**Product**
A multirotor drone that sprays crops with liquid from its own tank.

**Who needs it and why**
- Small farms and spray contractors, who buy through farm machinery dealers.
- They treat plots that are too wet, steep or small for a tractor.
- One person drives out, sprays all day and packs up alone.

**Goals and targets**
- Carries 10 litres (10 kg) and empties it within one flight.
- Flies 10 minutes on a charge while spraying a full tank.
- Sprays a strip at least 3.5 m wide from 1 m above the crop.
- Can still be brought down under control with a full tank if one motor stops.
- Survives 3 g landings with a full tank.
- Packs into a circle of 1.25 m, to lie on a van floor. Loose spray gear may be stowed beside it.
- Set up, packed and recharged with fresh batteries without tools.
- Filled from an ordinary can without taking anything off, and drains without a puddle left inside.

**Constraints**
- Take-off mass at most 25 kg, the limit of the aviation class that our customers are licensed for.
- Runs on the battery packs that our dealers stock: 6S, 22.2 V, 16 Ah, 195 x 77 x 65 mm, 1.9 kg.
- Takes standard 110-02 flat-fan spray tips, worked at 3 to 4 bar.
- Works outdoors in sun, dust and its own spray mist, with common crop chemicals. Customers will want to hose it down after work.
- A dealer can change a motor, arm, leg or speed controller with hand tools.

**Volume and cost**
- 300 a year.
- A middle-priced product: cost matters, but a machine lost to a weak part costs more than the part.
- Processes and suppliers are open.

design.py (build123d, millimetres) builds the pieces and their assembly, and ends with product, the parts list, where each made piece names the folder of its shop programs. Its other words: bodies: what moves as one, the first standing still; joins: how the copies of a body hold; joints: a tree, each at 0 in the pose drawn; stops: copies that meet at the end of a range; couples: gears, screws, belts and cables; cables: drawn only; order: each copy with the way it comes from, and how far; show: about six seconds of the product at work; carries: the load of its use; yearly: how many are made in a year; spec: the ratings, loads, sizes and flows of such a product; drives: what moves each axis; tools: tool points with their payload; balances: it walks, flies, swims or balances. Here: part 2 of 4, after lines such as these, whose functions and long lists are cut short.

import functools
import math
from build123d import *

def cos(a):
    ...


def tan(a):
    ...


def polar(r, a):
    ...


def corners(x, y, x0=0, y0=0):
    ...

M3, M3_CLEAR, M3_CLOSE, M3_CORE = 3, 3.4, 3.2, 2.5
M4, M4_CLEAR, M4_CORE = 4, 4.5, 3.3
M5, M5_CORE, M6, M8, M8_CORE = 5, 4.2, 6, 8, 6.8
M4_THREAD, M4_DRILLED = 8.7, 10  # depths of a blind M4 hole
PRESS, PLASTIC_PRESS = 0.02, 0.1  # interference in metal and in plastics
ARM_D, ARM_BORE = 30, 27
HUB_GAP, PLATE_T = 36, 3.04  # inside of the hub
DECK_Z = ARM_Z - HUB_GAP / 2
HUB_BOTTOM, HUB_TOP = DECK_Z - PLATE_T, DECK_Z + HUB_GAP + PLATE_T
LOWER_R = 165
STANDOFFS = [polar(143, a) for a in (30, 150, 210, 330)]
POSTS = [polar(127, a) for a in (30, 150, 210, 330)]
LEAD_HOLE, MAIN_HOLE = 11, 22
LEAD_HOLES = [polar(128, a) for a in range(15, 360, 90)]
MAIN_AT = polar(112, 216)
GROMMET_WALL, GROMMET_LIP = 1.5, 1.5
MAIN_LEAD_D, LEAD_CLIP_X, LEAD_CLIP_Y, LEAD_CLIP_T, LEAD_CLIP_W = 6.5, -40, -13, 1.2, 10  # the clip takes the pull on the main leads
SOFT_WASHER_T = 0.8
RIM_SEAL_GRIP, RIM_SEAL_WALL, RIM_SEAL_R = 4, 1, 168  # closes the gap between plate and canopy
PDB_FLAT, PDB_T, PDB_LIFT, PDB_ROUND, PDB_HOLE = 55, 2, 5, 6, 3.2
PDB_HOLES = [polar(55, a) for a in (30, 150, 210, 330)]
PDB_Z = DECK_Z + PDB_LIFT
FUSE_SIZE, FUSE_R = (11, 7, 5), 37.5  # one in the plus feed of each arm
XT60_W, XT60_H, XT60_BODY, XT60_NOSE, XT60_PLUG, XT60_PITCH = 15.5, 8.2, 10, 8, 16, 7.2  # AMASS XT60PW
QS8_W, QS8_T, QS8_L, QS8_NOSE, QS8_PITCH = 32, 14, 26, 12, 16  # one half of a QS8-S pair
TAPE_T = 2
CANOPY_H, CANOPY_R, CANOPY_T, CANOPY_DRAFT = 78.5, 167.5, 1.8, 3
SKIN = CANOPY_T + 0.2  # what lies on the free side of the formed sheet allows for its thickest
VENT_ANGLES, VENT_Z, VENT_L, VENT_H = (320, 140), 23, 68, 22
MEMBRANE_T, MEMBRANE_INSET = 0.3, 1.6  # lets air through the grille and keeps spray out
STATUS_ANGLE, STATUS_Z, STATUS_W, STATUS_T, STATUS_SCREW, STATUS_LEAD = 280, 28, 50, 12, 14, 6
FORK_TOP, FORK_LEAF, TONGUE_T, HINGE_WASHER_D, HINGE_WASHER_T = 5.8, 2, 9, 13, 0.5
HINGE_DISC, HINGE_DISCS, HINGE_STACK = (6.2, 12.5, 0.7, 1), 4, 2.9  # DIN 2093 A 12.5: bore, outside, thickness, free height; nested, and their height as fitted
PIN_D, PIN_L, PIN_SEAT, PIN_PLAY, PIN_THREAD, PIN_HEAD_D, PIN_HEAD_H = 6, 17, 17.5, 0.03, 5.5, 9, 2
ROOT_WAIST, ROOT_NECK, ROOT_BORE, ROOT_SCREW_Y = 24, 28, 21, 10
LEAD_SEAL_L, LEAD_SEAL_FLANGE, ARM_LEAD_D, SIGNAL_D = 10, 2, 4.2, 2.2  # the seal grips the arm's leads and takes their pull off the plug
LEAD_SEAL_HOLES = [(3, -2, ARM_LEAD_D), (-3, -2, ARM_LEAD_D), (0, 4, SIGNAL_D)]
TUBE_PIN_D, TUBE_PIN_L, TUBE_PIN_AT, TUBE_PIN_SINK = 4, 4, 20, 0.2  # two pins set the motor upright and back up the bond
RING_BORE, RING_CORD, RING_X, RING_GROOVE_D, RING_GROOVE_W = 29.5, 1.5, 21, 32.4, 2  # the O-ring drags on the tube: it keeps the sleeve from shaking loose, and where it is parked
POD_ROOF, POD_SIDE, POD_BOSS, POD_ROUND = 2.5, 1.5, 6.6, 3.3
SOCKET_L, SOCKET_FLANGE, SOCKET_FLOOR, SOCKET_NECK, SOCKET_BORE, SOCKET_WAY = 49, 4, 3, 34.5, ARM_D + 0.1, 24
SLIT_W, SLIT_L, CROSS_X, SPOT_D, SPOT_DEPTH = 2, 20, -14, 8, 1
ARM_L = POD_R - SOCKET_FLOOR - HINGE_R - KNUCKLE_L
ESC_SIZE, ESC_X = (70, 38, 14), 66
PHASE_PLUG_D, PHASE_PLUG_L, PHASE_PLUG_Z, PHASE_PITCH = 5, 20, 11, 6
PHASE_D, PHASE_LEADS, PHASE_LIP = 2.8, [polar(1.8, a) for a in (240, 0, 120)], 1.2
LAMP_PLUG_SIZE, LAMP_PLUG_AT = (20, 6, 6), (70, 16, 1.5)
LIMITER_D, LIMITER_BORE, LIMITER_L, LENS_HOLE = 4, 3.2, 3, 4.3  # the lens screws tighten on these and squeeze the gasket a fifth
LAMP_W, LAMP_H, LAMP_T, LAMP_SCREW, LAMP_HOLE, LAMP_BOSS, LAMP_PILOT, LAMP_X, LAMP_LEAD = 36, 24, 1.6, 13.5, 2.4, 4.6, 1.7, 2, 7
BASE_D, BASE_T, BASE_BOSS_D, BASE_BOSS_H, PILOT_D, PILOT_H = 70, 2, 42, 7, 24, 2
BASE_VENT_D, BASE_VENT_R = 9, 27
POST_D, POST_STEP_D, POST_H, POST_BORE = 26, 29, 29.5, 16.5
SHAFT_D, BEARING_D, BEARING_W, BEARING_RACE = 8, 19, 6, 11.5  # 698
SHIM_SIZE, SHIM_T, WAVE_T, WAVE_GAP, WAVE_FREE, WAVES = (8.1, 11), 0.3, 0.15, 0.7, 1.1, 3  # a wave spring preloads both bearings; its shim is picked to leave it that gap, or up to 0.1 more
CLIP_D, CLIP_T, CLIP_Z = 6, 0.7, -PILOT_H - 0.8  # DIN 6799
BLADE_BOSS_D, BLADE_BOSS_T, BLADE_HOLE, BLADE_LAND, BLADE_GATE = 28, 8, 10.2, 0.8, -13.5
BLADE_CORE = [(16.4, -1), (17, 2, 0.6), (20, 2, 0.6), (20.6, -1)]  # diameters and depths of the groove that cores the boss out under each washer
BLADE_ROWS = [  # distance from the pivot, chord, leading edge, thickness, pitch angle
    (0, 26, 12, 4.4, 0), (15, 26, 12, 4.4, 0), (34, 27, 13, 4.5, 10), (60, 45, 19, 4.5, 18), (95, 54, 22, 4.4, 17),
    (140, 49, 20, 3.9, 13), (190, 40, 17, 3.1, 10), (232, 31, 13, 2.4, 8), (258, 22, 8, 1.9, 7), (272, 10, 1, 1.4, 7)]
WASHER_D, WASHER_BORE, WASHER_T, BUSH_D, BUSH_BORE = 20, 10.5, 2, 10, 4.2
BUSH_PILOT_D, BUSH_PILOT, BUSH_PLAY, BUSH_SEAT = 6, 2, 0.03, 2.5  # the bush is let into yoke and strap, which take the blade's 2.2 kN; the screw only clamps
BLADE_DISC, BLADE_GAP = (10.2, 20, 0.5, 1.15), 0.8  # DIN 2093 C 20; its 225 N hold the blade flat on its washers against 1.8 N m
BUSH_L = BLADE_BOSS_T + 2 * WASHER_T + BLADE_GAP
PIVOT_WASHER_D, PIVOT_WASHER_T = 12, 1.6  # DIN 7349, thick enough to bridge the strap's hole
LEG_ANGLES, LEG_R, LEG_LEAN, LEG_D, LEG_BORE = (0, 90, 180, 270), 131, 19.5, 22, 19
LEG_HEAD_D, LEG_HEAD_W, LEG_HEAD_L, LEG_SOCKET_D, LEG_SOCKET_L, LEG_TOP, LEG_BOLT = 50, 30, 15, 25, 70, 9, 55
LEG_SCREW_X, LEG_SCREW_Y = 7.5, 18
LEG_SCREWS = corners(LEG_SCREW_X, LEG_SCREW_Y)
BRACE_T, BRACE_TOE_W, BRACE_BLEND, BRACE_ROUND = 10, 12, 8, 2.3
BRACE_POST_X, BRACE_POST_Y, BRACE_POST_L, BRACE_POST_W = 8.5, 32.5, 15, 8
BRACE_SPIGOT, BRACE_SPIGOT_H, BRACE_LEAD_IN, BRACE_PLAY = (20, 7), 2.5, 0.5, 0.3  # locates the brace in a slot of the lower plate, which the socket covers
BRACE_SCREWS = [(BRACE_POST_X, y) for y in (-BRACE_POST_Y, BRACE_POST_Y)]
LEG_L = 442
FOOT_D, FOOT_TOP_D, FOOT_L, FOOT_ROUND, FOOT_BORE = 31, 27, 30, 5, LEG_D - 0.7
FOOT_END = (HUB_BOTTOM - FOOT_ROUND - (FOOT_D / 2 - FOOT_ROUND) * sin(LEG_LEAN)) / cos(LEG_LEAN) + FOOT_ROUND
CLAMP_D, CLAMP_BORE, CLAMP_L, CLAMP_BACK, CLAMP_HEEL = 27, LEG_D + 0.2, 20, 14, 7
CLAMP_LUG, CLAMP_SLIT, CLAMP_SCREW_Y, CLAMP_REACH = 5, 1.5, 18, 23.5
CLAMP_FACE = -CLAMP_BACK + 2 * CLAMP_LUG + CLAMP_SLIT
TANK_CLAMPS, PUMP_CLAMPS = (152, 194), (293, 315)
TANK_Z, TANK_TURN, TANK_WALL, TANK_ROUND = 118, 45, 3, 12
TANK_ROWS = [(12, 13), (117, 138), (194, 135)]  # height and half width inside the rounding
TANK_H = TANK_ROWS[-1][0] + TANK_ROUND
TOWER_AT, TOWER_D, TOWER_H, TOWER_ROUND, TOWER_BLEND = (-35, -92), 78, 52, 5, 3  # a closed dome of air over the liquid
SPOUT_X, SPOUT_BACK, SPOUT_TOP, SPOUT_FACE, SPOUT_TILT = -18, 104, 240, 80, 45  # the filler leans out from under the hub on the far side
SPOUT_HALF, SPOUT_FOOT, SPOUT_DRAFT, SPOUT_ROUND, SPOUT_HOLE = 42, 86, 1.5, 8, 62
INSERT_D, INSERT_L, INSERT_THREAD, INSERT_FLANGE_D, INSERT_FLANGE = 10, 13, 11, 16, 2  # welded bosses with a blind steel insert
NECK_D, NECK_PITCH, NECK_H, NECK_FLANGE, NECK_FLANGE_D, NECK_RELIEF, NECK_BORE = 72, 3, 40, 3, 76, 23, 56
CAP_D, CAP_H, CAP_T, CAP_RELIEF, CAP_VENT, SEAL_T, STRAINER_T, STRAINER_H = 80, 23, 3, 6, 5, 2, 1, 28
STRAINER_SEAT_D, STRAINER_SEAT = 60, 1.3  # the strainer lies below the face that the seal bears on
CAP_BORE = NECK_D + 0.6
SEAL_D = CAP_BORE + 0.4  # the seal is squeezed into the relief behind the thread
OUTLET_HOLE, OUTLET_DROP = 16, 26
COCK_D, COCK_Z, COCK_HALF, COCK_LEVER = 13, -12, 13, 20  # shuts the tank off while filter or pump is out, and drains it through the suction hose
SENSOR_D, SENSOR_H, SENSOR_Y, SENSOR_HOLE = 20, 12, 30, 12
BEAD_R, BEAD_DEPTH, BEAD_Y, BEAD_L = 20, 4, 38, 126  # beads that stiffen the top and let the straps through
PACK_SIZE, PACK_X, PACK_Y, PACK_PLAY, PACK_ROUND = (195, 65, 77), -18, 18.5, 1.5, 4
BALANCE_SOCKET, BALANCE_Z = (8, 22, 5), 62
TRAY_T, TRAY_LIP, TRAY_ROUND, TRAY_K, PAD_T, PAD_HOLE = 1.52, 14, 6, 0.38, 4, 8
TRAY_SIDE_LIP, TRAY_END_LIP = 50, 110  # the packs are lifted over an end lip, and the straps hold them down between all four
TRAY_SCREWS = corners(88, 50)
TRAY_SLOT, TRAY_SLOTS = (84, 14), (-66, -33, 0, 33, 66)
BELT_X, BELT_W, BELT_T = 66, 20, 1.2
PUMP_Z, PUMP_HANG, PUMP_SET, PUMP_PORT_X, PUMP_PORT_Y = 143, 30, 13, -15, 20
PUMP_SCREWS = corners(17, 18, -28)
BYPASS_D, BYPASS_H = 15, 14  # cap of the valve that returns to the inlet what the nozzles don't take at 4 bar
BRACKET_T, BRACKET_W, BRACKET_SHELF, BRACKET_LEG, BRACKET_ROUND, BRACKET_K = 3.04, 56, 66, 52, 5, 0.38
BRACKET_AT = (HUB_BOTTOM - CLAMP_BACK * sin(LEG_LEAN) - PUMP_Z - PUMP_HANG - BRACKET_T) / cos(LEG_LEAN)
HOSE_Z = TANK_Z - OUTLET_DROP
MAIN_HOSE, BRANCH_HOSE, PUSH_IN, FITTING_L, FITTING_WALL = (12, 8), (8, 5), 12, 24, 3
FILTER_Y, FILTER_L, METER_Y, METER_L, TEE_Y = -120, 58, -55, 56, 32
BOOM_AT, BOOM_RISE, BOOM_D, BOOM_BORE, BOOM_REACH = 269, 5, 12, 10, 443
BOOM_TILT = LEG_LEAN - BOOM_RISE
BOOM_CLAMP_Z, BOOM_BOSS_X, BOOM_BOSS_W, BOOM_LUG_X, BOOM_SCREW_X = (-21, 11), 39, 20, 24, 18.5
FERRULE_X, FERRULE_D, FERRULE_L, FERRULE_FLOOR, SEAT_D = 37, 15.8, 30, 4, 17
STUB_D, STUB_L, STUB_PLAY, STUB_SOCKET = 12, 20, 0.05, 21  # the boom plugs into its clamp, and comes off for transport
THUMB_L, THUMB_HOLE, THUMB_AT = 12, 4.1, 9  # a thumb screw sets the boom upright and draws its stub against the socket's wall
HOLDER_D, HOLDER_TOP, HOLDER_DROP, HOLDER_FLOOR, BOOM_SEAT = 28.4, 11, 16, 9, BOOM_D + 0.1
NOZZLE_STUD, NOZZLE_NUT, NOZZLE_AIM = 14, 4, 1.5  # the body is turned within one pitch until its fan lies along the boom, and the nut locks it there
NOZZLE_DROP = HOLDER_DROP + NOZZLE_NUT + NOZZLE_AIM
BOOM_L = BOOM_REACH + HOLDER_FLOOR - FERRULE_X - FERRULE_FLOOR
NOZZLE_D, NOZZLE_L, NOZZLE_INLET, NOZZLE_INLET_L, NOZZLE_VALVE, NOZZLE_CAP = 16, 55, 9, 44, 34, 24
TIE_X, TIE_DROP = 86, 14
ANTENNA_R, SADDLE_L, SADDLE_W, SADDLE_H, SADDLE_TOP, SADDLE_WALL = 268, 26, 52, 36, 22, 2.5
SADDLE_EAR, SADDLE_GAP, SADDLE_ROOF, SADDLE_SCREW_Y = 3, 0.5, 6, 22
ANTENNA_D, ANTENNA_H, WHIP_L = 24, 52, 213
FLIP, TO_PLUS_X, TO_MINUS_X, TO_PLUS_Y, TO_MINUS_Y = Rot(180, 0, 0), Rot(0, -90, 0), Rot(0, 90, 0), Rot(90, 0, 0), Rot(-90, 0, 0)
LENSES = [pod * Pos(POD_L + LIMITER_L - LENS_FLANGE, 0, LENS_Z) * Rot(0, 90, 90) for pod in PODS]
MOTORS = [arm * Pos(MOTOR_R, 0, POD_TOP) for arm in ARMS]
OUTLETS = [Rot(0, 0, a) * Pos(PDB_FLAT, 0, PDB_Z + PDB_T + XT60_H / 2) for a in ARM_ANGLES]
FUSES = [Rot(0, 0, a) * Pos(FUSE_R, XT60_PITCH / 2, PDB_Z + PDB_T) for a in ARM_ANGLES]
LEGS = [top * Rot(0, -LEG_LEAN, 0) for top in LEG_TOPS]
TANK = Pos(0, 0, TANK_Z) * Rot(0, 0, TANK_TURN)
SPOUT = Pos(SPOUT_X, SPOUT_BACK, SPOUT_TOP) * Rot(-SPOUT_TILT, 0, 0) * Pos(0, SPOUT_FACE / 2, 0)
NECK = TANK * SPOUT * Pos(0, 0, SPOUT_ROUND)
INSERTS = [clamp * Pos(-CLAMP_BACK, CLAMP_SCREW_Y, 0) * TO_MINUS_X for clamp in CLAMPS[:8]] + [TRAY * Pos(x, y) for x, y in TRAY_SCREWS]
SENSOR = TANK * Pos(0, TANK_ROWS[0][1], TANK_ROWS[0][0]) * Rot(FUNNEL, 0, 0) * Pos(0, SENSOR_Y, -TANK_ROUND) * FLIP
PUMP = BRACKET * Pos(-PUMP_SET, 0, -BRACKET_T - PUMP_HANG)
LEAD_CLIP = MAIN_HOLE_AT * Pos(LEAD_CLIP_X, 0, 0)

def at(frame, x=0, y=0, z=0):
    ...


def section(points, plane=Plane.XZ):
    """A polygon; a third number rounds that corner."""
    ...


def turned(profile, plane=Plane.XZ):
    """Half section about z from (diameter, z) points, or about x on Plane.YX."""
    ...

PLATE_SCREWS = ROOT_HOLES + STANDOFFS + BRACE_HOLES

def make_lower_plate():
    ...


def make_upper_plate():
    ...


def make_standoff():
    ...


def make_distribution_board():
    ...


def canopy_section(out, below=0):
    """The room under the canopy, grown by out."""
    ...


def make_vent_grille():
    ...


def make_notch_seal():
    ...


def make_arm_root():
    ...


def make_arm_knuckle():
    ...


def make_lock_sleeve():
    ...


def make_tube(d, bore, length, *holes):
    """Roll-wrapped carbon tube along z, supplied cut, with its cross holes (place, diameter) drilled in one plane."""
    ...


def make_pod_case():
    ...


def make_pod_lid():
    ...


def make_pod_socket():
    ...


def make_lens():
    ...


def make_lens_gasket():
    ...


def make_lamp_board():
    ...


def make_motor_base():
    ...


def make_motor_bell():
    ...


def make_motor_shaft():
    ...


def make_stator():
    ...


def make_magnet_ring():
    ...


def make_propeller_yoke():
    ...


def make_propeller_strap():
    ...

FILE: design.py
BUSH_END = [(BUSH_PILOT_D - BUSH_PLAY - 0.6, -BUSH_PILOT), (BUSH_PILOT_D - BUSH_PLAY, 0.3 - BUSH_PILOT), (BUSH_PILOT_D - BUSH_PLAY, 0), (BUSH_D, 0)]
BUSH_TOP = [(d, BUSH_L - z) for d, z in BUSH_END]


def make_blade_bush():
    with BuildPart() as bush:
        revolve(turned([(BUSH_BORE, -BUSH_PILOT), *BUSH_END, *BUSH_TOP[::-1], (BUSH_BORE, BUSH_L + BUSH_PILOT)]), Axis.Z)
    return bush.part


def chord_ends(row, hand):
    """Middles of a blade's leading and trailing edge, as (y, z)."""
    _, chord, lead, thick, pitch = row
    return [Vector(hand * y, y * tan(pitch) - 0.2 * (thick - BLADE_LAND)) for y in (lead, lead - chord)]


def aerofoil(row, hand):
    nose, tail = chord_ends(row, hand)
    with BuildSketch(Plane.YZ.offset(row[0])) as foil:
        with BuildLine():
            back, belly = (Bezier(*(nose + (tail - nose) * s + Vector(0, math.copysign(BLADE_LAND / 2, share) + share * h * (row[3] - BLADE_LAND))
                                    for s, h in ((0, 0), (0.03, 1.1), (0.35, 1.55), (1, 0)))) for share in (0.7, -0.3))
            Line(back @ 0, belly @ 0)
            Line(back @ 1, belly @ 1)
        make_face()
    return foil.sketch


def make_blade(hand):
    r, h = BLADE_BOSS_D, BLADE_BOSS_T / 2
    with BuildPart() as blade:
        loft([aerofoil(row, hand) for row in BLADE_ROWS])
        revolve(turned([(0, -h), (r - 2, -h), (r, 1 - h), (r, h - 1), (r - 2, h), (0, h)], Plane.XZ.rotated((0, 0, 180))), Axis.Z)
        for side in (1, -1):
            revolve(turned([(d, side * (h - depth), *rest) for d, depth, *rest in BLADE_CORE]), Axis.Z, mode=Mode.SUBTRACT)
        split(bisect_by=Plane.YZ.offset(BLADE_GATE))  # flat for the gate
        Hole(BLADE_HOLE / 2)
    return blade.part


def make_blade_ccw():
    return make_blade(1)


def make_blade_cw():
    return make_blade(-1)


# ---------------------------------------------------------------- Legs

LEG_FACE = Plane.XY.rotated((0, LEG_LEAN, 0))
LEG_HEAD_TOP = LEG_HEAD_W / 2 * tan(LEG_LEAN) + 1
LEG_SOCKET_OUTSIDE = [(LEG_SOCKET_D - 0.6, -LEG_SOCKET_L), (LEG_SOCKET_D, 0.3 - LEG_SOCKET_L), (LEG_SOCKET_D, -LEG_HEAD_L - 1.5), (LEG_SOCKET_D + 3, -LEG_HEAD_L),
                      (LEG_HEAD_D - 2, -LEG_HEAD_L), (LEG_HEAD_D, 1 - LEG_HEAD_L), (LEG_HEAD_D, LEG_HEAD_TOP)]
LEG_SOCKET_INSIDE = [(CLAMP_BORE + 1, -LEG_SOCKET_L), (CLAMP_BORE, 0.5 - LEG_SOCKET_L), (CLAMP_BORE, -LEG_TOP)]


def make_leg_socket():
    with BuildPart() as socket:
        revolve(turned([*LEG_SOCKET_OUTSIDE, (0, LEG_HEAD_TOP), (0, -LEG_TOP), *LEG_SOCKET_INSIDE[::-1]]), Axis.Z)
        Box(LEG_HEAD_W, 2 * LEG_HEAD_D, 3 * LEG_SOCKET_L, mode=Mode.INTERSECT)
        split(bisect_by=LEG_FACE, keep=Keep.BOTTOM)
        with Locations(LEG_FACE):
            with Locations(*LEG_SCREWS):
                Hole(M4 / 2, M4_THREAD)
                Hole(M4_CORE / 2, M4_DRILLED)
        with Locations(Pos(0, 0, -LEG_BOLT) * TO_MINUS_Y):
            Hole(M3_CLEAR / 2)
    return socket.part


BRACE_GAP = 2 * BRACE_POST_Y - BRACE_POST_W


def brace_plan():
    """A bar from post to post, with a toe under each inner screw of the socket."""
    with BuildSketch() as plan:
        with Locations((BRACE_POST_X, 0)):
            RectangleRounded(BRACE_POST_L, 2 * BRACE_POST_Y + BRACE_POST_W, BRACE_ROUND)
        with GridLocations(0, 2 * LEG_SCREW_Y, 1, 2):
            SlotCenterToCenter(2 * LEG_SCREW_X, BRACE_TOE_W)
        fillet([v for v in plan.vertices().group_by(Axis.X)[1] if abs(v.Y) < BRACE_GAP / 2], BRACE_BLEND)
    return plan.sketch


def brace_spigot():
    with BuildSketch() as spigot:
        with Locations((BRACE_POST_X, 0)):
            SlotOverall(*BRACE_SPIGOT, rotation=90)
    return spigot.sketch


def make_leg_brace():
    with BuildPart() as brace:
        extrude(brace_plan(), HUB_GAP)
        with BuildSketch(Plane.YZ):
            with Locations((0, BRACE_T)):
                RectangleRounded(BRACE_GAP, HUB_GAP, BRACE_ROUND, align=(Align.CENTER, Align.MIN))
        extrude(amount=LEG_HEAD_W, both=True, mode=Mode.SUBTRACT)
        extrude(brace_spigot(), -BRACE_SPIGOT_H)
        chamfer(brace.edges().group_by(Axis.Z)[0], BRACE_LEAD_IN)
        with Locations(*LEG_SCREWS):
            Hole(M4_CLEAR / 2)
        with Locations(Pos(0, 0, HUB_GAP), FLIP):
            with Locations(*BRACE_SCREWS):
                Hole(M4 / 2, M4_THREAD)
                Hole(M4_CORE / 2, M4_DRILLED)
    return brace.part


FOOT_FLOOR = FOOT_END - LEG_TOP - LEG_L


def make_foot():
    with BuildPart() as foot:
        revolve(turned([(0, 0), (FOOT_D, 0, FOOT_ROUND), (FOOT_D, 2 * FOOT_ROUND, FOOT_ROUND), (FOOT_TOP_D, FOOT_L, 1), (LEG_D + 1, FOOT_L), (FOOT_BORE, FOOT_L - 1),
                        (FOOT_BORE, FOOT_FLOOR), (0, FOOT_FLOOR)]), Axis.Z)
    return foot.part


def leg_clamp_section():
    with BuildSketch() as clamp:
        Circle(CLAMP_D / 2)
        Polygon((-CLAMP_BACK, -CLAMP_HEEL), (CLAMP_FACE, -CLAMP_HEEL), (CLAMP_FACE, CLAMP_REACH), (-CLAMP_BACK, CLAMP_REACH), align=None)
        fillet([v for v in clamp.vertices() if v.X < 0], 1)
        Circle(CLAMP_BORE / 2, mode=Mode.SUBTRACT)
    return clamp.sketch


def make_leg_clamp():
    with BuildPart() as clamp:
        extrude(leg_clamp_section(), CLAMP_L / 2, both=True)
        with Locations((CLAMP_LUG - CLAMP_BACK, 0, 0)):
            Box(CLAMP_SLIT, 2 * CLAMP_REACH, CLAMP_L, align=(Align.MIN, Align.MIN, Align.CENTER), mode=Mode.SUBTRACT)
        with Locations(Pos(0, CLAMP_SCREW_Y, 0) * TO_MINUS_X):
            Hole(M4_CLEAR / 2)
    return clamp.part


# ---------------------------------------------------------------- Tank and battery tray

@functools.cache
def tank_core():
    with BuildPart() as core:
        for z, half in TANK_ROWS:
            with BuildSketch(Plane.XY.offset(z)):
                Rectangle(2 * half, 2 * half)
        loft(ruled=True)
        for leg in LEGS:
            split(bisect_by=Plane(TANK.inverse() * leg * Pos(-CLAMP_BACK - INSERT_FLANGE - TANK_ROUND, 0, 0) * TO_MINUS_X), keep=Keep.BOTTOM)
    return core.part


def spout_core():
    """A bay on the tank's side, widest at the tank's waist, with a sloping floor and a slanted top."""
    waist, lip, draft = TANK_ROWS[1][0], at(SPOUT, 0, SPOUT_FACE / 2)[1:], tan(SPOUT_DRAFT)
    side_view = [(SPOUT_BACK - (SPOUT_TOP - SPOUT_FOOT) * draft, SPOUT_FOOT), (lip[0] + (lip[1] - waist) * draft, waist), lip, (SPOUT_BACK, SPOUT_TOP)]
    with BuildPart() as core:
        extrude(section(side_view, Plane.YZ.offset(SPOUT_X)), SPOUT_HALF + 1, both=True)
        for side, up in corners(1, 1):
            split(bisect_by=Plane((SPOUT_X + side * SPOUT_HALF, 0, waist), z_dir=(side, 0, up * draft)), keep=Keep.BOTTOM)
    return core.part


@functools.cache
def tank_body(inset):
    """The tank's outside, or with its wall as inset the room in it."""
    with BuildPart() as spout:
        add(spout_core())
        offset(amount=SPOUT_ROUND - inset, kind=Kind.ARC)
    with BuildPart() as body:
        add(tank_core())
        offset(amount=TANK_ROUND - inset, kind=Kind.ARC)
        add(spout.part)
        fillet(body.edges(Select.NEW), TOWER_BLEND + inset)
        with Locations((*TOWER_AT, TANK_H - inset)):
            Cone(TOWER_D / 2 - inset, TOWER_D / 2 - inset - TOWER_H * tan(1.5), TOWER_H, align=(Align.CENTER, Align.CENTER, Align.MIN))
        fillet(body.edges().group_by(Axis.Z)[-1], TOWER_ROUND - inset)
        fillet([e for e in body.edges().filter_by(GeomType.CIRCLE) if abs(e.radius - TOWER_D / 2 + inset) < 0.01], TOWER_BLEND + inset)
        for x in (PACK_X - BELT_X, PACK_X + BELT_X):
            with BuildSketch(Plane.YZ.offset(x)):
                with Locations((BEAD_Y, TANK_H + BEAD_R - BEAD_DEPTH)):
                    SlotCenterToCenter(BEAD_L, 2 * (BEAD_R + inset))
                    Rectangle(2 * BEAD_L, 2 * BEAD_R, align=(Align.CENTER, Align.MAX), mode=Mode.SUBTRACT)
            revolve(axis=Axis((x, 0, TANK_H + BEAD_R - BEAD_DEPTH), (0, 1, 0)), mode=Mode.SUBTRACT)
    return body.part


def make_tank():
    with BuildPart() as tank:
        add(tank_body(0))
        add(tank_body(TANK_WALL), mode=Mode.SUBTRACT)
        with Locations(TANK.inverse() * NECK):
            Hole(SPOUT_HOLE / 2, 2 * TANK_WALL)
        with Locations(FLIP):
            Hole(OUTLET_HOLE / 2, TANK_ROUND)
        with Locations(*(TANK.inverse() * insert for insert in INSERTS)):
            Hole(INSERT_D / 2, INSERT_L)
        with Locations(TANK.inverse() * SENSOR):
            Hole((SENSOR_HOLE - PLASTIC_PRESS) / 2, TANK_ROUND)
    return tank.part


NECK_CORE = NECK_D - 1.3 * NECK_PITCH - 0.1
NECK_OUTSIDE = [(NECK_CORE, NECK_H), (NECK_D, NECK_H - 2), (NECK_D, NECK_FLANGE + NECK_RELIEF), (NECK_CORE, NECK_FLANGE + NECK_RELIEF), (NECK_CORE, NECK_FLANGE),
                (NECK_FLANGE_D, NECK_FLANGE), (NECK_FLANGE_D, 0), (SPOUT_HOLE, 0), (SPOUT_HOLE, -2 * TANK_WALL + 1), (SPOUT_HOLE - 2, -2 * TANK_WALL)]
NECK_INSIDE = [(STRAINER_SEAT_D, NECK_H), (STRAINER_SEAT_D, NECK_H - STRAINER_SEAT), (NECK_BORE, NECK_H - STRAINER_SEAT)]


def make_filler_neck():
    with BuildPart() as neck:
        revolve(turned([*NECK_OUTSIDE, (NECK_BORE, -2 * TANK_WALL), *NECK_INSIDE[::-1]]), Axis.Z)
    return neck.part


CAP_OUTSIDE = [(CAP_D - 1.6, CAP_T - CAP_H), (CAP_D, CAP_T - CAP_H + 0.8), (CAP_D, CAP_T - 2), (CAP_D - 4, CAP_T)]


def make_filler_cap():
    with BuildPart() as cap:
        revolve(turned([*CAP_OUTSIDE, (CAP_VENT, CAP_T), (CAP_VENT, 0), (CAP_BORE, 0), (CAP_BORE, -CAP_RELIEF), (NECK_D, -CAP_RELIEF), (NECK_D, CAP_T - CAP_H)]), Axis.Z)
    return cap.part


def make_cap_seal():
    with BuildPart() as seal:
        with BuildSketch():
            Circle(SEAL_D / 2)
            Circle(NECK_BORE / 2, mode=Mode.SUBTRACT)
        extrude(amount=SEAL_T)
    return seal.part


TRAY_LIP_X, TRAY_LIP_Y = PACK_SIZE[0] / 2 + PACK_PLAY, PACK_SIZE[1] + PACK_PLAY
TRAY_FLOOR = (2 * (TRAY_LIP_X - TRAY_T - 1), 2 * (TRAY_LIP_Y - TRAY_T - 1))


def make_battery_tray():
    t = TRAY_T
    with BuildPart() as tray:
        with BuildSketch():
            RectangleRounded(*TRAY_FLOOR, TRAY_ROUND)
            with Locations(*((x, 0) for x in TRAY_SLOTS)):
                SlotOverall(*TRAY_SLOT, rotation=90, mode=Mode.SUBTRACT)
        extrude(amount=t)
        for plane, lip, length in ((Plane.XZ, TRAY_LIP_X, TRAY_END_LIP), (Plane.YZ, TRAY_LIP_Y, TRAY_SIDE_LIP)):
            for s in (1, -1):
                extrude(section([(s * (lip - t - 1), 0), (s * (lip + t), 0, 2 * t), (s * (lip + t), TRAY_LIP), (s * lip, TRAY_LIP), (s * lip, t, t), (s * (lip - t - 1), t)], plane), length / 2, both=True)
        fillet([e for e in tray.edges().group_by(Axis.Z)[-1] if e.length < 2 * t], TRAY_ROUND)
        with Locations(*TRAY_SCREWS):
            Hole(M4_CLEAR / 2)
    return tray.part


def make_battery_pad():
    with BuildPart() as pad:
        with BuildSketch():
            RectangleRounded(*TRAY_FLOOR, TRAY_ROUND)
        extrude(amount=PAD_T)
        with Locations(*TRAY_SCREWS):
            Hole(PAD_HOLE / 2)
    return pad.part


# ---------------------------------------------------------------- Pump bracket, booms, antennas

BRACKET_HOLES = [(side * CLAMP_SCREW_Y, s - BRACKET_AT) for side, s in zip((1, -1), PUMP_CLAMPS)]  # across, and down from the bend


def make_pump_bracket():
    t, slant = BRACKET_T, Rot(0, -LEG_LEAN, 0)
    with BuildPart() as bracket:
        extrude(section([(-BRACKET_SHELF, 0), (0, 0, 2 * t), at(slant, 0, 0, -BRACKET_LEG)[::2], at(slant, -t, 0, -BRACKET_LEG)[::2],
                         (-t * tan(45 - LEG_LEAN / 2), -t, t), (-BRACKET_SHELF, -t)]), BRACKET_W / 2, both=True)
        fillet([e for e in bracket.edges().filter_by(GeomType.LINE) if abs(e.length - t) < 0.01], BRACKET_ROUND)
        with Locations(*((x - PUMP_SET, y) for x, y in PUMP_SCREWS)):
            Hole(M4_CLEAR / 2, 2 * t)
        with Locations(*(slant * Pos(0, y, -s) * TO_MINUS_X for y, s in BRACKET_HOLES)):
            Hole(M4_CLEAR / 2, 2 * t)
    return bracket.part


BOOM_LUG_Y = CLAMP_LUG + CLAMP_SLIT / 2
BOOM_SCREW_Z = sum(BOOM_CLAMP_Z) / 2


def boom_clamp_section():
    with BuildSketch(Plane.XY.offset(BOOM_CLAMP_Z[0])) as clamp:
        Circle(CLAMP_D / 2)
        Rectangle(BOOM_BOSS_X, BOOM_BOSS_W, align=(Align.MIN, Align.CENTER))
        Rectangle(BOOM_LUG_X, 2 * BOOM_LUG_Y, align=(Align.MAX, Align.CENTER))
        fillet(clamp.vertices(), 1)
        Circle(CLAMP_BORE / 2, mode=Mode.SUBTRACT)
    return clamp.sketch


def make_boom_clamp():
    with BuildPart() as clamp:
        extrude(boom_clamp_section(), BOOM_CLAMP_Z[1] - BOOM_CLAMP_Z[0])
        Box(2 * BOOM_LUG_X, CLAMP_SLIT, 2 * BOOM_LUG_X, align=(Align.MAX, Align.CENTER, Align.CENTER), mode=Mode.SUBTRACT)
        with Locations(Rot(0, BOOM_TILT, 0) * Pos(FERRULE_X + 10, 0, 0) * TO_MINUS_X):
            Hole(SEAT_D / 2, 10)
            Hole(STUB_D / 2, STUB_SOCKET + 10)
        with Locations(Rot(0, BOOM_TILT, 0) * Pos(FERRULE_X - THUMB_AT, BOOM_BOSS_W / 2, 0) * TO_MINUS_Y):
            Hole(THUMB_HOLE / 2, BOOM_BOSS_W / 2)
        with Locations(Pos(-BOOM_SCREW_X, BOOM_LUG_Y, BOOM_SCREW_Z) * TO_MINUS_Y):
            Hole(M4_CLEAR / 2, BOOM_LUG_Y)
            Hole(M4 / 2)
    return clamp.part


FERRULE_OUTSIDE = [(STUB_D - STUB_PLAY - 1.6, -STUB_L), (STUB_D - STUB_PLAY, 0.8 - STUB_L), (STUB_D - STUB_PLAY, 0), (FERRULE_D - 0.8, 0), (FERRULE_D, 0.4), (FERRULE_D, FERRULE_L - 0.6), (FERRULE_D - 1.2, FERRULE_L)]


def make_boom_ferrule():
    with BuildPart() as ferrule:
        revolve(turned([(0, -STUB_L), *FERRULE_OUTSIDE, (BOOM_SEAT + 0.8, FERRULE_L), (BOOM_SEAT, FERRULE_L - 0.4), (BOOM_SEAT, FERRULE_FLOOR), (0, FERRULE_FLOOR)]), Axis.Z)
        with Locations(Pos(0, 0, -THUMB_AT) * TO_MINUS_Y):
            Hole(M4 / 2)
    return ferrule.part


HOLDER_H = HOLDER_DROP + HOLDER_TOP
HOLDER_OUTSIDE = [(NOZZLE_D + 2, 0), (HOLDER_D, 8), (HOLDER_D, HOLDER_H - 3), (HOLDER_D - 6, HOLDER_H)]


def make_nozzle_holder():
    with BuildPart() as holder:
        revolve(turned([(0, 0), *HOLDER_OUTSIDE, (0, HOLDER_H)]), Axis.Z)
        with Locations(Pos(-HOLDER_D, 0, HOLDER_DROP) * TO_PLUS_X):
            Hole(BOOM_SEAT / 2, HOLDER_D + HOLDER_FLOOR)
        with Locations(FLIP):
            Hole(M8 / 2, HOLDER_DROP)
    return holder.part


def saddle_section():
    ring, ear = ARM_D / 2 + SADDLE_WALL, SADDLE_GAP + SADDLE_EAR
    with BuildSketch(Plane.YZ) as saddle:
        Circle(ring)
        Rectangle(SADDLE_W, 2 * ear)
        Rectangle(SADDLE_TOP, SADDLE_H, align=(Align.CENTER, Align.MIN))
        fillet([v for v in saddle.vertices() if v.Y > 1], 1.5)
        with Locations((0, SADDLE_GAP)):
            Rectangle(2 * SADDLE_W, SADDLE_W, align=(Align.CENTER, Align.MAX), mode=Mode.SUBTRACT)
        Circle(ARM_D / 2, mode=Mode.SUBTRACT)
        with Locations((0, ring)):
            RectangleRounded(SADDLE_TOP - 2 * SADDLE_WALL, SADDLE_H - SADDLE_ROOF - ring, 2, align=(Align.CENTER, Align.MIN), mode=Mode.SUBTRACT)
    return saddle.sketch


def make_antenna_saddle():
    with BuildPart() as saddle:
        extrude(saddle_section(), SADDLE_L / 2, both=True)
        with Locations((0, -SADDLE_SCREW_Y), (0, SADDLE_SCREW_Y)):
            Hole(M3_CLEAR / 2)
        with Locations((0, 0, SADDLE_H)):
            Hole(M6 / 2, SADDLE_ROOF)
    return saddle.part


# ---------------------------------------------------------------- Bought parts

def make_revolved(profile):
    with BuildPart() as part:
        revolve(turned(profile), Axis.Z)
    return part.part


def make_ring(bore, d, h):
    return make_revolved([(bore, 0), (d, 0), (d, h), (bore, h)])


@functools.cache
def make_cap_screw(d, length):
    """ISO 4762"""
    head, key = {M3: (5.5, 2.5), M4: (7, 3)}[d]
    return make_keyed([(0, -length), (0.77 * d, -length), (d, 0.12 * d - length), (d, 0), (head, 0), (head, 0.9 * d), (0.9 * head, d), (0, d)], key, 0.55 * d)


def make_keyed(profile, key, depth):
    """A screw of this half section, with a hexagon socket in its top."""
    with BuildPart() as screw:
        revolve(turned(profile), Axis.Z)
        with BuildSketch(Plane.XY.offset(profile[-1][1])):
            RegularPolygon(key / 2, 6, major_radius=False)
        extrude(amount=-depth, mode=Mode.SUBTRACT)
    return screw.part


def make_button_screw(length):
    """ISO 7380 M4"""
    return make_keyed([(0, -length), (3.1, -length), (M4, 0.48 - length), (M4, 0), (7.6, 0), (7.6, 0.33), (6.9, 0.88), (3.1, 2.2), (0, 2.2)], 2.5, 1.3)


def make_hinge_pin():
    d, tip = PIN_D - PIN_PLAY, -PIN_L - PIN_THREAD
    return make_keyed([(0, tip), (M5 - 1.2, tip), (M5, tip + 0.6), (M5, -PIN_L), (d, -PIN_L), (d, 0), (PIN_HEAD_D, 0), (PIN_HEAD_D, PIN_HEAD_H - 0.4), (PIN_HEAD_D - 0.8, PIN_HEAD_H), (0, PIN_HEAD_H)], 3, 2)


def make_disc_spring(bore, d, t, height):
    """DIN 2093, as high as when it is free."""
    return make_revolved([(bore, height - t), (d, 0), (d, t), (bore, height)])


def make_thumb_screw():
    """DIN 464 M4"""
    return make_revolved([(0, -THUMB_L), (3.1, -THUMB_L), (M4, 0.48 - THUMB_L), (M4, 0), (8, 0), (8, 6), (16, 6, 0.4), (16, 9.5, 0.4), (0, 9.5)])


def make_thin_nut():
    """ISO 4035 M8"""
    with BuildPart() as nut:
        with BuildSketch():
            RegularPolygon(13 / 2, 6, major_radius=False)
        extrude(amount=NOZZLE_NUT)
        revolve(turned([(M8, 0), (13, 0), (15.2, 0.8), (15.2, NOZZLE_NUT - 0.8), (13, NOZZLE_NUT), (M8, NOZZLE_NUT)]), Axis.Z, mode=Mode.INTERSECT)
    return nut.part

def make_lock_nut(d):
    """ISO 10511"""
    flats, hexagon, h = {M3: (5.5, 2.4, 4), M4: (7, 3.2, 5)}[d]
    with BuildPart() as nut:
        with BuildSketch():
            RegularPolygon(flats / 2, 6, major_radius=False)
        extrude(amount=hexagon)
        revolve(turned([(0, hexagon), (0.95 * flats, hexagon), (0.8 * flats, h), (0, h)]), Axis.Z)
        Hole(d / 2)
    return nut.part


def make_outer_ring():
    seal = [(BEARING_D, 0), (POST_BORE, 0), (POST_BORE, 0.3), (BEARING_RACE + 0.1, 0.3)]
    return make_revolved([*seal, *((d, BEARING_W - z) for d, z in seal[::-1])])


def make_wave_spring():
    rise = (WAVE_GAP + 0.2 - WAVE_T) / 2  # drawn 0.2 into the bell that it presses
    with BuildPart() as spring:
        rims = [Edge.make_spline([(*polar(d / 2, a), rise * (1 - cos(WAVES * a))) for a in range(0, 360, 15)], periodic=True) for d in SHIM_SIZE]
        extrude(Face.make_surface_from_curves(*rims), WAVE_T, dir=(0, 0, 1))
    return spring.part


def make_e_clip():
    with BuildPart() as clip:
        with BuildSketch():
            Circle(CLIP_D)
            Circle(CLIP_D / 2, mode=Mode.SUBTRACT)
            Rectangle(2 * CLIP_D, 0.85 * CLIP_D, align=(Align.MIN, Align.CENTER), mode=Mode.SUBTRACT)
        extrude(amount=CLIP_T)
    return clip.part


def make_grommet(hole):
    bore, lip = hole - 2 * GROMMET_WALL, hole + 2 * GROMMET_LIP
    return make_revolved([(bore, -GROMMET_WALL), (lip, -GROMMET_WALL, 1), (lip, 0), (hole, 0), (hole, PLATE_T), (lip, PLATE_T), (lip, PLATE_T + GROMMET_WALL, 1), (bore, PLATE_T + GROMMET_WALL)])


def make_phase_bush():
    d, lip, h = BASE_VENT_D, BASE_VENT_D + 2 * PHASE_LIP, POD_ROOF
    with BuildPart() as bush:
        revolve(turned([(0, -PHASE_LIP), (lip, -PHASE_LIP), (lip, 0), (d, 0), (d, h), (lip, h), (d, h + PHASE_LIP), (0, h + PHASE_LIP)]), Axis.Z)
        with Locations(*PHASE_LEADS):
            Hole(PHASE_D / 2)
    return bush.part


def make_lead_seal():
    d = ROOT_BORE + 1.8  # squeezed by the root's bore
    with BuildPart() as seal:
        revolve(turned([(0, -LEAD_SEAL_FLANGE), (d + 4, -LEAD_SEAL_FLANGE), (d + 4, 0), (d, 0), (d, LEAD_SEAL_L - 2), (d - 3, LEAD_SEAL_L), (0, LEAD_SEAL_L)], Plane.YX), Axis.X)
        for y, z, lead in LEAD_SEAL_HOLES:
            with Locations(Pos(0, y, z) * TO_PLUS_X):
                Hole(lead / 2)
    return seal.part


def make_rim_seal():
    inner, edge, t = 2 * (LOWER_R - RIM_SEAL_GRIP), 2 * LOWER_R, RIM_SEAL_WALL
    return make_revolved([(inner, -t), (edge + 2 * t, -t), (2 * RIM_SEAL_R, PLATE_T / 2), (edge + 2 * t, PLATE_T + t), (inner, PLATE_T + t), (inner, PLATE_T), (edge, PLATE_T), (edge, 0), (inner, 0)])


def make_vent_membrane():
    with BuildPart() as membrane:
        with BuildSketch(Plane.YZ):
            with Locations((0, VENT_Z)):
                SlotOverall(VENT_L - 2 * MEMBRANE_INSET, VENT_H - 2 * MEMBRANE_INSET)
        extrude(amount=2 * CANOPY_R)
        revolve(canopy_section(SKIN), Axis.Z, mode=Mode.INTERSECT)
        revolve(canopy_section(SKIN - MEMBRANE_T), Axis.Z, mode=Mode.SUBTRACT)
    return membrane.part


def make_o_ring():
    with BuildPart() as ring:
        Torus((RING_BORE + RING_CORD) / 2, RING_CORD / 2)
    return ring.part


def make_lead_clip():
    t, d = LEAD_CLIP_T, MAIN_LEAD_D
    with BuildPart() as clip:
        with BuildSketch(Plane.YZ):
            Rectangle(LEAD_CLIP_W / 2 - LEAD_CLIP_Y, t, align=(Align.MAX, Align.MAX))
            with Locations((0, -t - d / 2)):
                SlotCenterToCenter(d, d + 2 * t)
                SlotCenterToCenter(d, d, mode=Mode.SUBTRACT)
        extrude(amount=LEAD_CLIP_W / 2, both=True)
        with Locations((0, LEAD_CLIP_Y)):
            Hole(M4_CLEAR / 2)
    return clip.part


def make_cap_valve():
    d = CAP_VENT + 0.4
    return make_revolved([(2, CAP_T + 1), (d + 3, CAP_T + 1), (d + 3, CAP_T), (d, CAP_T), (d, 0), (d + 1.4, 0), (2, -7), (0, -7), (0, -4), (2, -1)])


def make_box(size, corner=3, edge=1):
    with BuildPart() as box:
        with BuildSketch():
            RectangleRounded(*size[:2], corner)
        extrude(amount=size[2])
        fillet(box.edges().group_by(Axis.Z)[-1], edge)
    return box.part


def make_module(size):
    """An electronic unit on its foam tape, with a row of keyed sockets in each side."""
    with BuildPart() as module:
        add(make_box((*size[:2], size[2] + TAPE_T)))
        with Locations((0, 0, TAPE_T + size[2] / 2)):
            with GridLocations(size[0], 12, 2, size[1] // 14):
                Box(4, 9, 4, mode=Mode.SUBTRACT)
    return module.part


def xt60_key(shrink):
    """The bevelled side is the minus pole."""
    w, h = XT60_W / 2 - shrink, XT60_H / 2 - shrink
    return section([(w, h), (2 - w, h), (-w, h - 2), (-w, 2 - h), (2 - w, -h), (w, -h)], Plane.YZ)


def make_arm_outlet():
    with BuildPart() as socket:
        Box(XT60_BODY, XT60_W, XT60_H, align=(Align.MAX, Align.CENTER, Align.CENTER))
        extrude(xt60_key(1), XT60_NOSE)
    return socket.part


def make_arm_plug():
    with BuildPart() as plug:
        extrude(xt60_key(0), XT60_PLUG)
        extrude(xt60_key(1 + PRESS), XT60_NOSE, mode=Mode.SUBTRACT)
    return plug.part


def qs8_key(shrink):
    """The rounded side is the minus pole."""
    return section([(x, y, (1 if x > 0 else 6) - shrink / 2) for x, y in corners(QS8_W / 2 - shrink, QS8_T / 2 - shrink)], Plane.XY)


def make_pack_plug():
    with BuildPart() as plug:
        extrude(qs8_key(0), QS8_L, dir=(0, 0, -1))
        extrude(qs8_key(1), QS8_NOSE, dir=(0, 0, 1))
    return plug.part


def make_harness_plug():
    with BuildPart() as plug:
        extrude(qs8_key(0), QS8_L, dir=(0, 0, 1))
        extrude(qs8_key(1 + PRESS), QS8_NOSE, dir=(0, 0, 1), mode=Mode.SUBTRACT)
    return plug.part


def make_status_lamp():
    with BuildPart() as lamp:
        add(make_box((STATUS_W, STATUS_W, STATUS_T), 5, 2))
        revolve(turned([(0, STATUS_T), (22, STATUS_T), (20, STATUS_T + 2), (14, STATUS_T + 2), (13, STATUS_T + 1), (0, STATUS_T + 1)]), Axis.Z)
        with Locations((-STATUS_SCREW, 0), (STATUS_SCREW, 0)):
            Hole(M3 / 2, 8)
    return lamp.part


def push_in(hose, length, start=0):
    """Section of a push-in port along z with its collet."""
    d = hose[0] + 2 * FITTING_WALL
    return turned([(0, start), (d - 2, start), (d, start + 3), (d, length - 3), (d - 3, length - 3), (d - 3, length - 1.5), (d - 1, length - 1.5), (d - 1, length), (0, length)])


def make_fitting(body, ports, ducts=()):
    """A plastic body with push-in ports (place, hose, length) and the ducts (place, diameter, length) that join them."""
    with BuildPart() as fitting:
        add(body)
        for place, hose, length in ports:
            add(place * revolve(push_in(hose, length), Axis.Z, mode=Mode.PRIVATE))
        for place, d, length in [*ducts, *((place, hose[1], length) for place, hose, length in ports), *((place * Pos(0, 0, length - PUSH_IN), hose[0], PUSH_IN) for place, hose, length in ports)]:
            with Locations(place):
                Cylinder(d / 2, length, align=(Align.CENTER, Align.CENTER, Align.MIN), mode=Mode.SUBTRACT)
    return fitting.part


def make_tank_outlet():
    with BuildPart() as body:
        revolve(turned([(0, TANK_WALL), (OUTLET_HOLE, TANK_WALL), (OUTLET_HOLE, 0), (26, 0), (26, -4), (20, -7), (20, -OUTLET_DROP - 10, 4), (0, -OUTLET_DROP - 10)]), Axis.Z)
        with Locations(Pos(0, 0, COCK_Z) * TO_PLUS_X):
            Cylinder(COCK_D / 2 + 2.5, 2 * COCK_HALF)
    return make_fitting(body.part, [(Pos(0, 0, -OUTLET_DROP) * TO_PLUS_Y, MAIN_HOSE, FITTING_L + 4)],
                        [(Pos(0, 0, -OUTLET_DROP - 4), MAIN_HOSE[1], OUTLET_DROP + 10), (Pos(COCK_HALF - 3, 0, COCK_Z) * TO_PLUS_X, COCK_D + 0.05, 2 * COCK_HALF)])


def make_stop_cock():
    with BuildPart() as cock:
        revolve(turned([(0, COCK_HALF - 3.1), (COCK_D, COCK_HALF - 3.1), (COCK_D, -COCK_HALF - 5), (0, -COCK_HALF - 5)], Plane.YX), Axis.X)
        Hole(MAIN_HOSE[1] / 2)
        with BuildSketch(Plane.YZ.offset(-COCK_HALF - 2)):
            SlotCenterPoint((0, -COCK_LEVER / 2 + 2), (0, 2), 4)
        extrude(amount=-9)
    return cock.part


def make_filter():
    body = make_revolved([(0, -14), (22, -14, 2), (22, 14, 2), (0, 14)])
    return make_fitting(body, [(turn, MAIN_HOSE, FILTER_L / 2) for turn in (Pos(), FLIP)])


def make_flow_meter():
    body = make_revolved([(0, -11), (28, -11, 2), (28, 14, 2), (0, 14)])
    return make_fitting(body, [(turn, MAIN_HOSE, METER_L / 2) for turn in (TO_PLUS_Y, TO_MINUS_Y)])


def make_tee():
    body = make_revolved([(0, -10), (20, -10, 4), (20, 10, 4), (0, 10)])
    return make_fitting(body, [(TO_PLUS_Y, MAIN_HOSE, FITTING_L), (TO_PLUS_X, BRANCH_HOSE, FITTING_L), (TO_MINUS_X, BRANCH_HOSE, FITTING_L)], [(Pos(0, 0, -5), 10, 10)])


PORT_DROP = PUMP_Z - HOSE_Z
PUMP_ROTOR = [(0, -34), (12, -34), (12, -44), (6, -44), (6, -60), (36, -60), (36, -82), (6, -82), (6, -85), (0, -85)]


def make_pump():
    with BuildPart() as body:
        with BuildSketch(Plane.YZ):
            RectangleRounded(2 * PUMP_HANG, 2 * PUMP_HANG, 8)
        extrude(amount=-30)
        with Locations((-28, 0, PUMP_HANG / 2)):
            Box(48, 46, PUMP_HANG)
        revolve(turned([(0, 3), (24, 3), (28, 0), (48, -30), (48, -54), (42, -54), (42, -88, 3), (0, -88)], Plane.YX), Axis.X)
        revolve(turned([(d + 0.1 * bool(d), x) for d, x in PUMP_ROTOR], Plane.YX), Axis.X, mode=Mode.SUBTRACT)
        with Locations(*((PUMP_PORT_X, y, -PORT_DROP - 10) for y in (-PUMP_PORT_Y, PUMP_PORT_Y))):
            Cylinder(9.5, PORT_DROP - 10, align=(Align.CENTER, Align.CENTER, Align.MIN))
        with Locations((PUMP_PORT_X, 0, -PUMP_HANG)):
            Cylinder(BYPASS_D / 2, BYPASS_H, align=(Align.CENTER, Align.CENTER, Align.MAX))
        with Locations(*((x, y, PUMP_HANG) for x, y in PUMP_SCREWS)):
            Hole(M4 / 2, M4_DRILLED)
    elbows = [Pos(PUMP_PORT_X, y, -PORT_DROP) for y in (-PUMP_PORT_Y, PUMP_PORT_Y)]
    return make_fitting(body.part, [(elbow * TO_PLUS_X, MAIN_HOSE, FITTING_L) for elbow in elbows],
                        [*((elbow * Pos(0, 0, -5), 10, PORT_DROP + 10) for elbow in elbows), (Pos(PUMP_PORT_X, PUMP_PORT_Y, 0) * TO_PLUS_Y, MAIN_HOSE[1], 2 * PUMP_PORT_Y)])


def make_nozzle_body():
    with BuildPart() as body:
        revolve(turned([(0, NOZZLE_STUD), (M8, NOZZLE_STUD), (M8, 0), (NOZZLE_D, 0), (NOZZLE_D, -NOZZLE_L), (0, -NOZZLE_L)]), Axis.Z)
        with Locations(Pos(0, 0, -NOZZLE_VALVE) * TO_PLUS_X):
            add(make_revolved([(0, 0), (14, 0), (14, 16), (22, 20), (22, 26), (28, 26), (28, 42, 3), (0, 42)]))
    inlet = Pos(0, 0, -NOZZLE_INLET)
    return make_fitting(body.part, [(inlet * TO_PLUS_X, BRANCH_HOSE, NOZZLE_INLET_L)], [(inlet * Pos(0, 0, 3.5) * FLIP, 7, NOZZLE_L)])


def make_nozzle_cap():
    with BuildPart() as cap:
        revolve(turned([(NOZZLE_D, 12), (26, 12, 1), (26, -4, 2), (18, 12 - NOZZLE_CAP), (9, 12 - NOZZLE_CAP), (9, -2), (NOZZLE_D, -2)]), Axis.Z)
        with PolarLocations(14, 2, 90):
            Box(6, 4, 16, align=(Align.CENTER, Align.CENTER, Align.CENTER))
    return cap.part


def make_nozzle_tip():
    with BuildPart() as tip:
        revolve(turned([(5, 0), (15, 0), (15, -2), (9, -2), (9, -20, 3), (1.2, -20), (1.2, -18), (5, -16)]), Axis.Z)
        extrude(section([(0, -18.6), (-0.8, -21), (0.8, -21)], Plane.YZ), 6, both=True, mode=Mode.SUBTRACT)
    return tip.part


def make_hose(size, points, bend=40):
    with BuildPart() as hose:
        with BuildLine() as path:
            FilletPolyline(*points, radius=bend) if len(points) > 2 else Line(*points)
        with BuildSketch(Plane(points[0], z_dir=Vector(points[1]) - Vector(points[0]))):
            Circle(size[0] / 2)
            Circle(size[1] / 2, mode=Mode.SUBTRACT)
        sweep(path=path.wire())
    return hose.part


def branch_path(boom, side):
    start = PUMP_PORT_Y + side * (FITTING_L - PUSH_IN)
    return [(start, TEE_Y, HOSE_Z), (PUMP_PORT_Y + side * 50, TEE_Y, HOSE_Z),
            *(at(boom, x, side * y, -z) for x, y, z in ((5, 26, 24), (65, 0, TIE_DROP), (110, 0, TIE_DROP), (250, 0, 38), (360, 0, NOZZLE_DROP + NOZZLE_INLET),
                                                               (BOOM_REACH - NOZZLE_INLET_L + PUSH_IN, 0, NOZZLE_DROP + NOZZLE_INLET)))]


PUMP_MOUTH = at(PUMP, PUMP_PORT_X - FITTING_L + PUSH_IN)[1]
SUCTION_PATH = [(0, PUSH_IN - FITTING_L - 4, HOSE_Z), (0, -40, HOSE_Z), (-PUMP_PORT_Y, -79, HOSE_Z), (-PUMP_PORT_Y, FILTER_Y + FILTER_L / 2 - PUSH_IN, HOSE_Z)]
INLET_PATH = [(-PUMP_PORT_Y, y, HOSE_Z) for y in (FILTER_Y - FILTER_L / 2 + PUSH_IN, PUMP_MOUTH)]
PRESSURE_PATH = [(PUMP_PORT_Y, y, HOSE_Z) for y in (PUMP_MOUTH, METER_Y - METER_L / 2 + PUSH_IN)]
FEED_PATH = [(PUMP_PORT_Y, y, HOSE_Z) for y in (METER_Y + METER_L / 2 - PUSH_IN, TEE_Y - FITTING_L + PUSH_IN)]


def make_tie(tube, line, apart):
    with BuildPart() as tie:
        with BuildSketch(Plane.YZ):
            Rectangle(3, apart, align=(Align.CENTER, Align.MAX))
            for z, d in ((0, tube), (-apart, line)):
                with Locations((0, z)):
                    Circle(d / 2 + 1.2)
                    Circle(d / 2, mode=Mode.SUBTRACT)
        extrude(amount=2.5, both=True)
    return tie.part


def make_battery_pack():
    with BuildPart() as pack:
        Box(*PACK_SIZE, align=(Align.CENTER, Align.CENTER, Align.MIN))
        fillet(pack.edges(), PACK_ROUND)
        with Locations((-PACK_SIZE[0] / 2, 0, BALANCE_Z)):
            Box(*BALANCE_SOCKET, mode=Mode.SUBTRACT)
    return pack.part


def make_battery_strap():
    h = TRAY_T + PAD_T + PACK_SIZE[2]
    with BuildPart() as strap:
        with BuildSketch(Plane.YZ):
            with Locations((0, h / 2)):
                RectangleRounded(2 * (PACK_SIZE[1] + BELT_T), h + 2 * BELT_T, PACK_ROUND + BELT_T)
                RectangleRounded(2 * PACK_SIZE[1], h, PACK_ROUND, mode=Mode.SUBTRACT)
        extrude(amount=BELT_W / 2, both=True)
    return strap.part


def make_rtk_antenna():
    return make_revolved([(0, -SADDLE_ROOF), (M6, -SADDLE_ROOF), (M6, 0), (ANTENNA_D + 2, 0), (ANTENNA_D + 2, 8), (ANTENNA_D, 10), (ANTENNA_D - 1, ANTENNA_H, 3), (0, ANTENNA_H)])


def make_whip_antenna():
    return make_revolved([(0, -SADDLE_ROOF), (M6, -SADDLE_ROOF), (M6, 0), (14, 0), (14, 30), (12, 34), (12, 110), (8, 160), (7, WHIP_L, 3), (0, WHIP_L)])


def make_insert():
    return make_revolved([(M4, 0), (INSERT_FLANGE_D, 0), (INSERT_FLANGE_D, -INSERT_FLANGE), (INSERT_D, -INSERT_FLANGE), (INSERT_D, -INSERT_L), (0, -INSERT_L), (0, -INSERT_THREAD), (M4, -INSERT_THREAD)])


def make_strainer():
    with BuildPart() as strainer:
        revolve(turned([(NECK_BORE - 4, STRAINER_T), (STRAINER_SEAT_D - 0.6, STRAINER_T), (STRAINER_SEAT_D - 0.6, 0), (NECK_BORE - 1, 0), (NECK_BORE - 6, -STRAINER_H), (0, -STRAINER_H), (0, 1 - STRAINER_H), (NECK_BORE - 8, 1 - STRAINER_H)]), Axis.Z)
        with HexLocations(4, 5, 4):
            Hole(2.5)
    return strainer.part


SEAL_SQUEEZE = 0.4
CAP = NECK * Pos(0, 0, NECK_H + SEAL_T - SEAL_SQUEEZE)
BEARINGS = [motor * Pos(0, 0, z) for motor in MOTORS for z in (-PILOT_H, POST_H - BEARING_W)]
LAMPS = [lens * Pos(0, 0, LAMP_X - LAMP_T) for lens in LENSES]
GREEN, RED, DARK = (0, 5), (2, 3), (1, 4)  # arms by the colour of their lens

if __name__ == "__main__":
    m3x8, m3x12, m3x16, m3x30, m3x40 = (make_cap_screw(M3, length) for length in (8, 12, 16, 30, 40))
    m4x10, m4x12, m4x20, m4x25 = (make_cap_screw(M4, length) for length in (10, 12, 20, 25))
    m3_nut, m4_nut, thin_nut, button_screw = make_lock_nut(M3), make_lock_nut(M4), make_thin_nut(), make_button_screw(10)
    standoff, grille, lead_grommet, spacer = make_standoff(), make_vent_grille(), make_grommet(LEAD_HOLE), make_ring(PDB_HOLE, 6, PDB_LIFT)
    outlet, plug, pack_plug, harness_plug = make_arm_outlet(), make_arm_plug(), make_pack_plug(), make_harness_plug()
    notch_seal, lead_seal, membrane, fuse = make_notch_seal(), make_lead_seal(), make_vent_membrane(), make_box(FUSE_SIZE, 1, 0.5)
    root, knuckle, sleeve = make_arm_root(), make_arm_knuckle(), make_lock_sleeve()
    pin, hinge_washer, hinge_disc = make_hinge_pin(), make_ring(PIN_D + 0.1, HINGE_WASHER_D, HINGE_WASHER_T), make_disc_spring(*HINGE_DISC)
    tube_pin = make_revolved([(0, 0), (TUBE_PIN_D - 0.8, 0), (TUBE_PIN_D, 0.4), (TUBE_PIN_D, TUBE_PIN_L - 0.4), (TUBE_PIN_D - 0.8, TUBE_PIN_L), (0, TUBE_PIN_L)])
    arm_tube = make_tube(ARM_D, ARM_BORE, ARM_L, (TUBE_PIN_AT, TUBE_PIN_D + 0.05), (ARM_L + SOCKET_FLOOR + CROSS_X, M3_CLOSE))
    phase_bush, lamp_plug = make_phase_bush(), make_box(LAMP_PLUG_SIZE, 2)
    o_ring, limiter, soft_washer = make_o_ring(), make_ring(LIMITER_BORE, LIMITER_D, LIMITER_L), make_ring(4.3, 9, SOFT_WASHER_T)
    phase_plug = make_revolved([(0, 0), (PHASE_PLUG_D, 0, 1), (PHASE_PLUG_D, PHASE_PLUG_L, 1), (0, PHASE_PLUG_L)])
    socket, case, lid, esc = make_pod_socket(), make_pod_case(), make_pod_lid(), make_box(ESC_SIZE)
    lens, gasket, lamp = make_lens(), make_lens_gasket(), make_lamp_board()
    lamp_screw = make_revolved([(0, -6.5), (0.4, -6.5), (2.2, -4.7), (2.2, 0), (4.2, 0), (4.2, 1), (2.8, 1.8), (0, 1.8)])
    base, bell, shaft, stator, magnets = make_motor_base(), make_motor_bell(), make_motor_shaft(), make_stator(), make_magnet_ring()
    inner_ring, outer_ring = make_ring(SHAFT_D, BEARING_RACE, BEARING_W), make_outer_ring()
    shim, wave, e_clip = make_ring(*SHIM_SIZE, SHIM_T), make_wave_spring(), make_e_clip()
    yoke, strap, bush, washer = make_propeller_yoke(), make_propeller_strap(), make_blade_bush(), make_ring(WASHER_BORE, WASHER_D, WASHER_T)
    blade_ccw, blade_cw, blade_disc, pivot_washer = make_blade_ccw(), make_blade_cw(), make_disc_spring(*BLADE_DISC), make_ring(4.3, PIVOT_WASHER_D, PIVOT_WASHER_T)
    leg_socket, leg_tube, foot, leg_clamp = make_leg_socket(), make_tube(LEG_D, LEG_BORE, LEG_L, (LEG_BOLT - LEG_TOP, M3_CLEAR)), make_foot(), make_leg_clamp()
    brace, insert, pack, belt = make_leg_brace(), make_insert(), make_battery_pack(), make_battery_strap()
    boom_clamp, ferrule, boom_tube, holder = make_boom_clamp(), make_boom_ferrule(), make_tube(BOOM_D, BOOM_BORE, BOOM_L), make_nozzle_holder()
    nozzle, nozzle_cap, nozzle_tip, tie = make_nozzle_body(), make_nozzle_cap(), make_nozzle_tip(), make_tie(BOOM_D, BRANCH_HOSE[0], TIE_DROP)
    saddle, antenna, thumb_screw = make_antenna_saddle(), make_rtk_antenna(), make_thumb_screw()

    assembly = Compound(children=[
        Pos(0, 0, HUB_BOTTOM) * make_lower_plate(),  # Lower plate-1
        Pos(0, 0, HUB_TOP - PLATE_T) * make_upper_plate(),  # Upper plate-1
        Pos(0, 0, HUB_BOTTOM) * make_rim_seal(),  # Rim seal-1
        *[Pos(x, y, DECK_Z) * standoff for x, y in STANDOFFS],  # Standoff
        *[Pos(x, y, HUB_TOP) * standoff for x, y in POSTS],  # Standoff
        *[Pos(x, y, HUB_BOTTOM) * FLIP * m4x10 for x, y in PLATE_SCREWS],  # Lower plate screw, thread lock
        *[Pos(x, y, HUB_TOP) * m4x10 for x, y in PLATE_SCREWS],  # Upper plate screw, thread lock
        *[Pos(x, y, HUB_TOP - PLATE_T) * FLIP * m4x10 for x, y in POSTS],  # Post screw, thread lock
        *[Pos(x, y, HUB_BOTTOM) * lead_grommet for x, y in LEAD_HOLES],  # Lead grommet
        Pos(*MAIN_AT, HUB_BOTTOM) * make_grommet(MAIN_HOLE),  # Main grommet-1
        LEAD_CLIP * make_lead_clip(),  # Main lead clip-1
        LEAD_CLIP * Pos(0, LEAD_CLIP_Y, -LEAD_CLIP_T) * FLIP * m4x10,  # Lead clip screw-1
        LEAD_CLIP * Pos(0, LEAD_CLIP_Y, PLATE_T) * m4_nut,  # Lead clip nut-1
        Pos(0, 0, PDB_Z) * make_distribution_board(),  # Distribution board-1
        *[Pos(x, y, DECK_Z) * spacer for x, y in PDB_HOLES],  # Board spacer
        *[Pos(x, y, HUB_BOTTOM) * FLIP * m3x16 for x, y in PDB_HOLES],  # Board screw
        *[Pos(x, y, PDB_Z + PDB_T) * m3_nut for x, y in PDB_HOLES],  # Board nut
        *[place * fuse for place in FUSES],  # Arm fuse
        *[place * outlet for place in OUTLETS],  # Arm outlet
        *[place * plug for place in OUTLETS],  # Arm plug
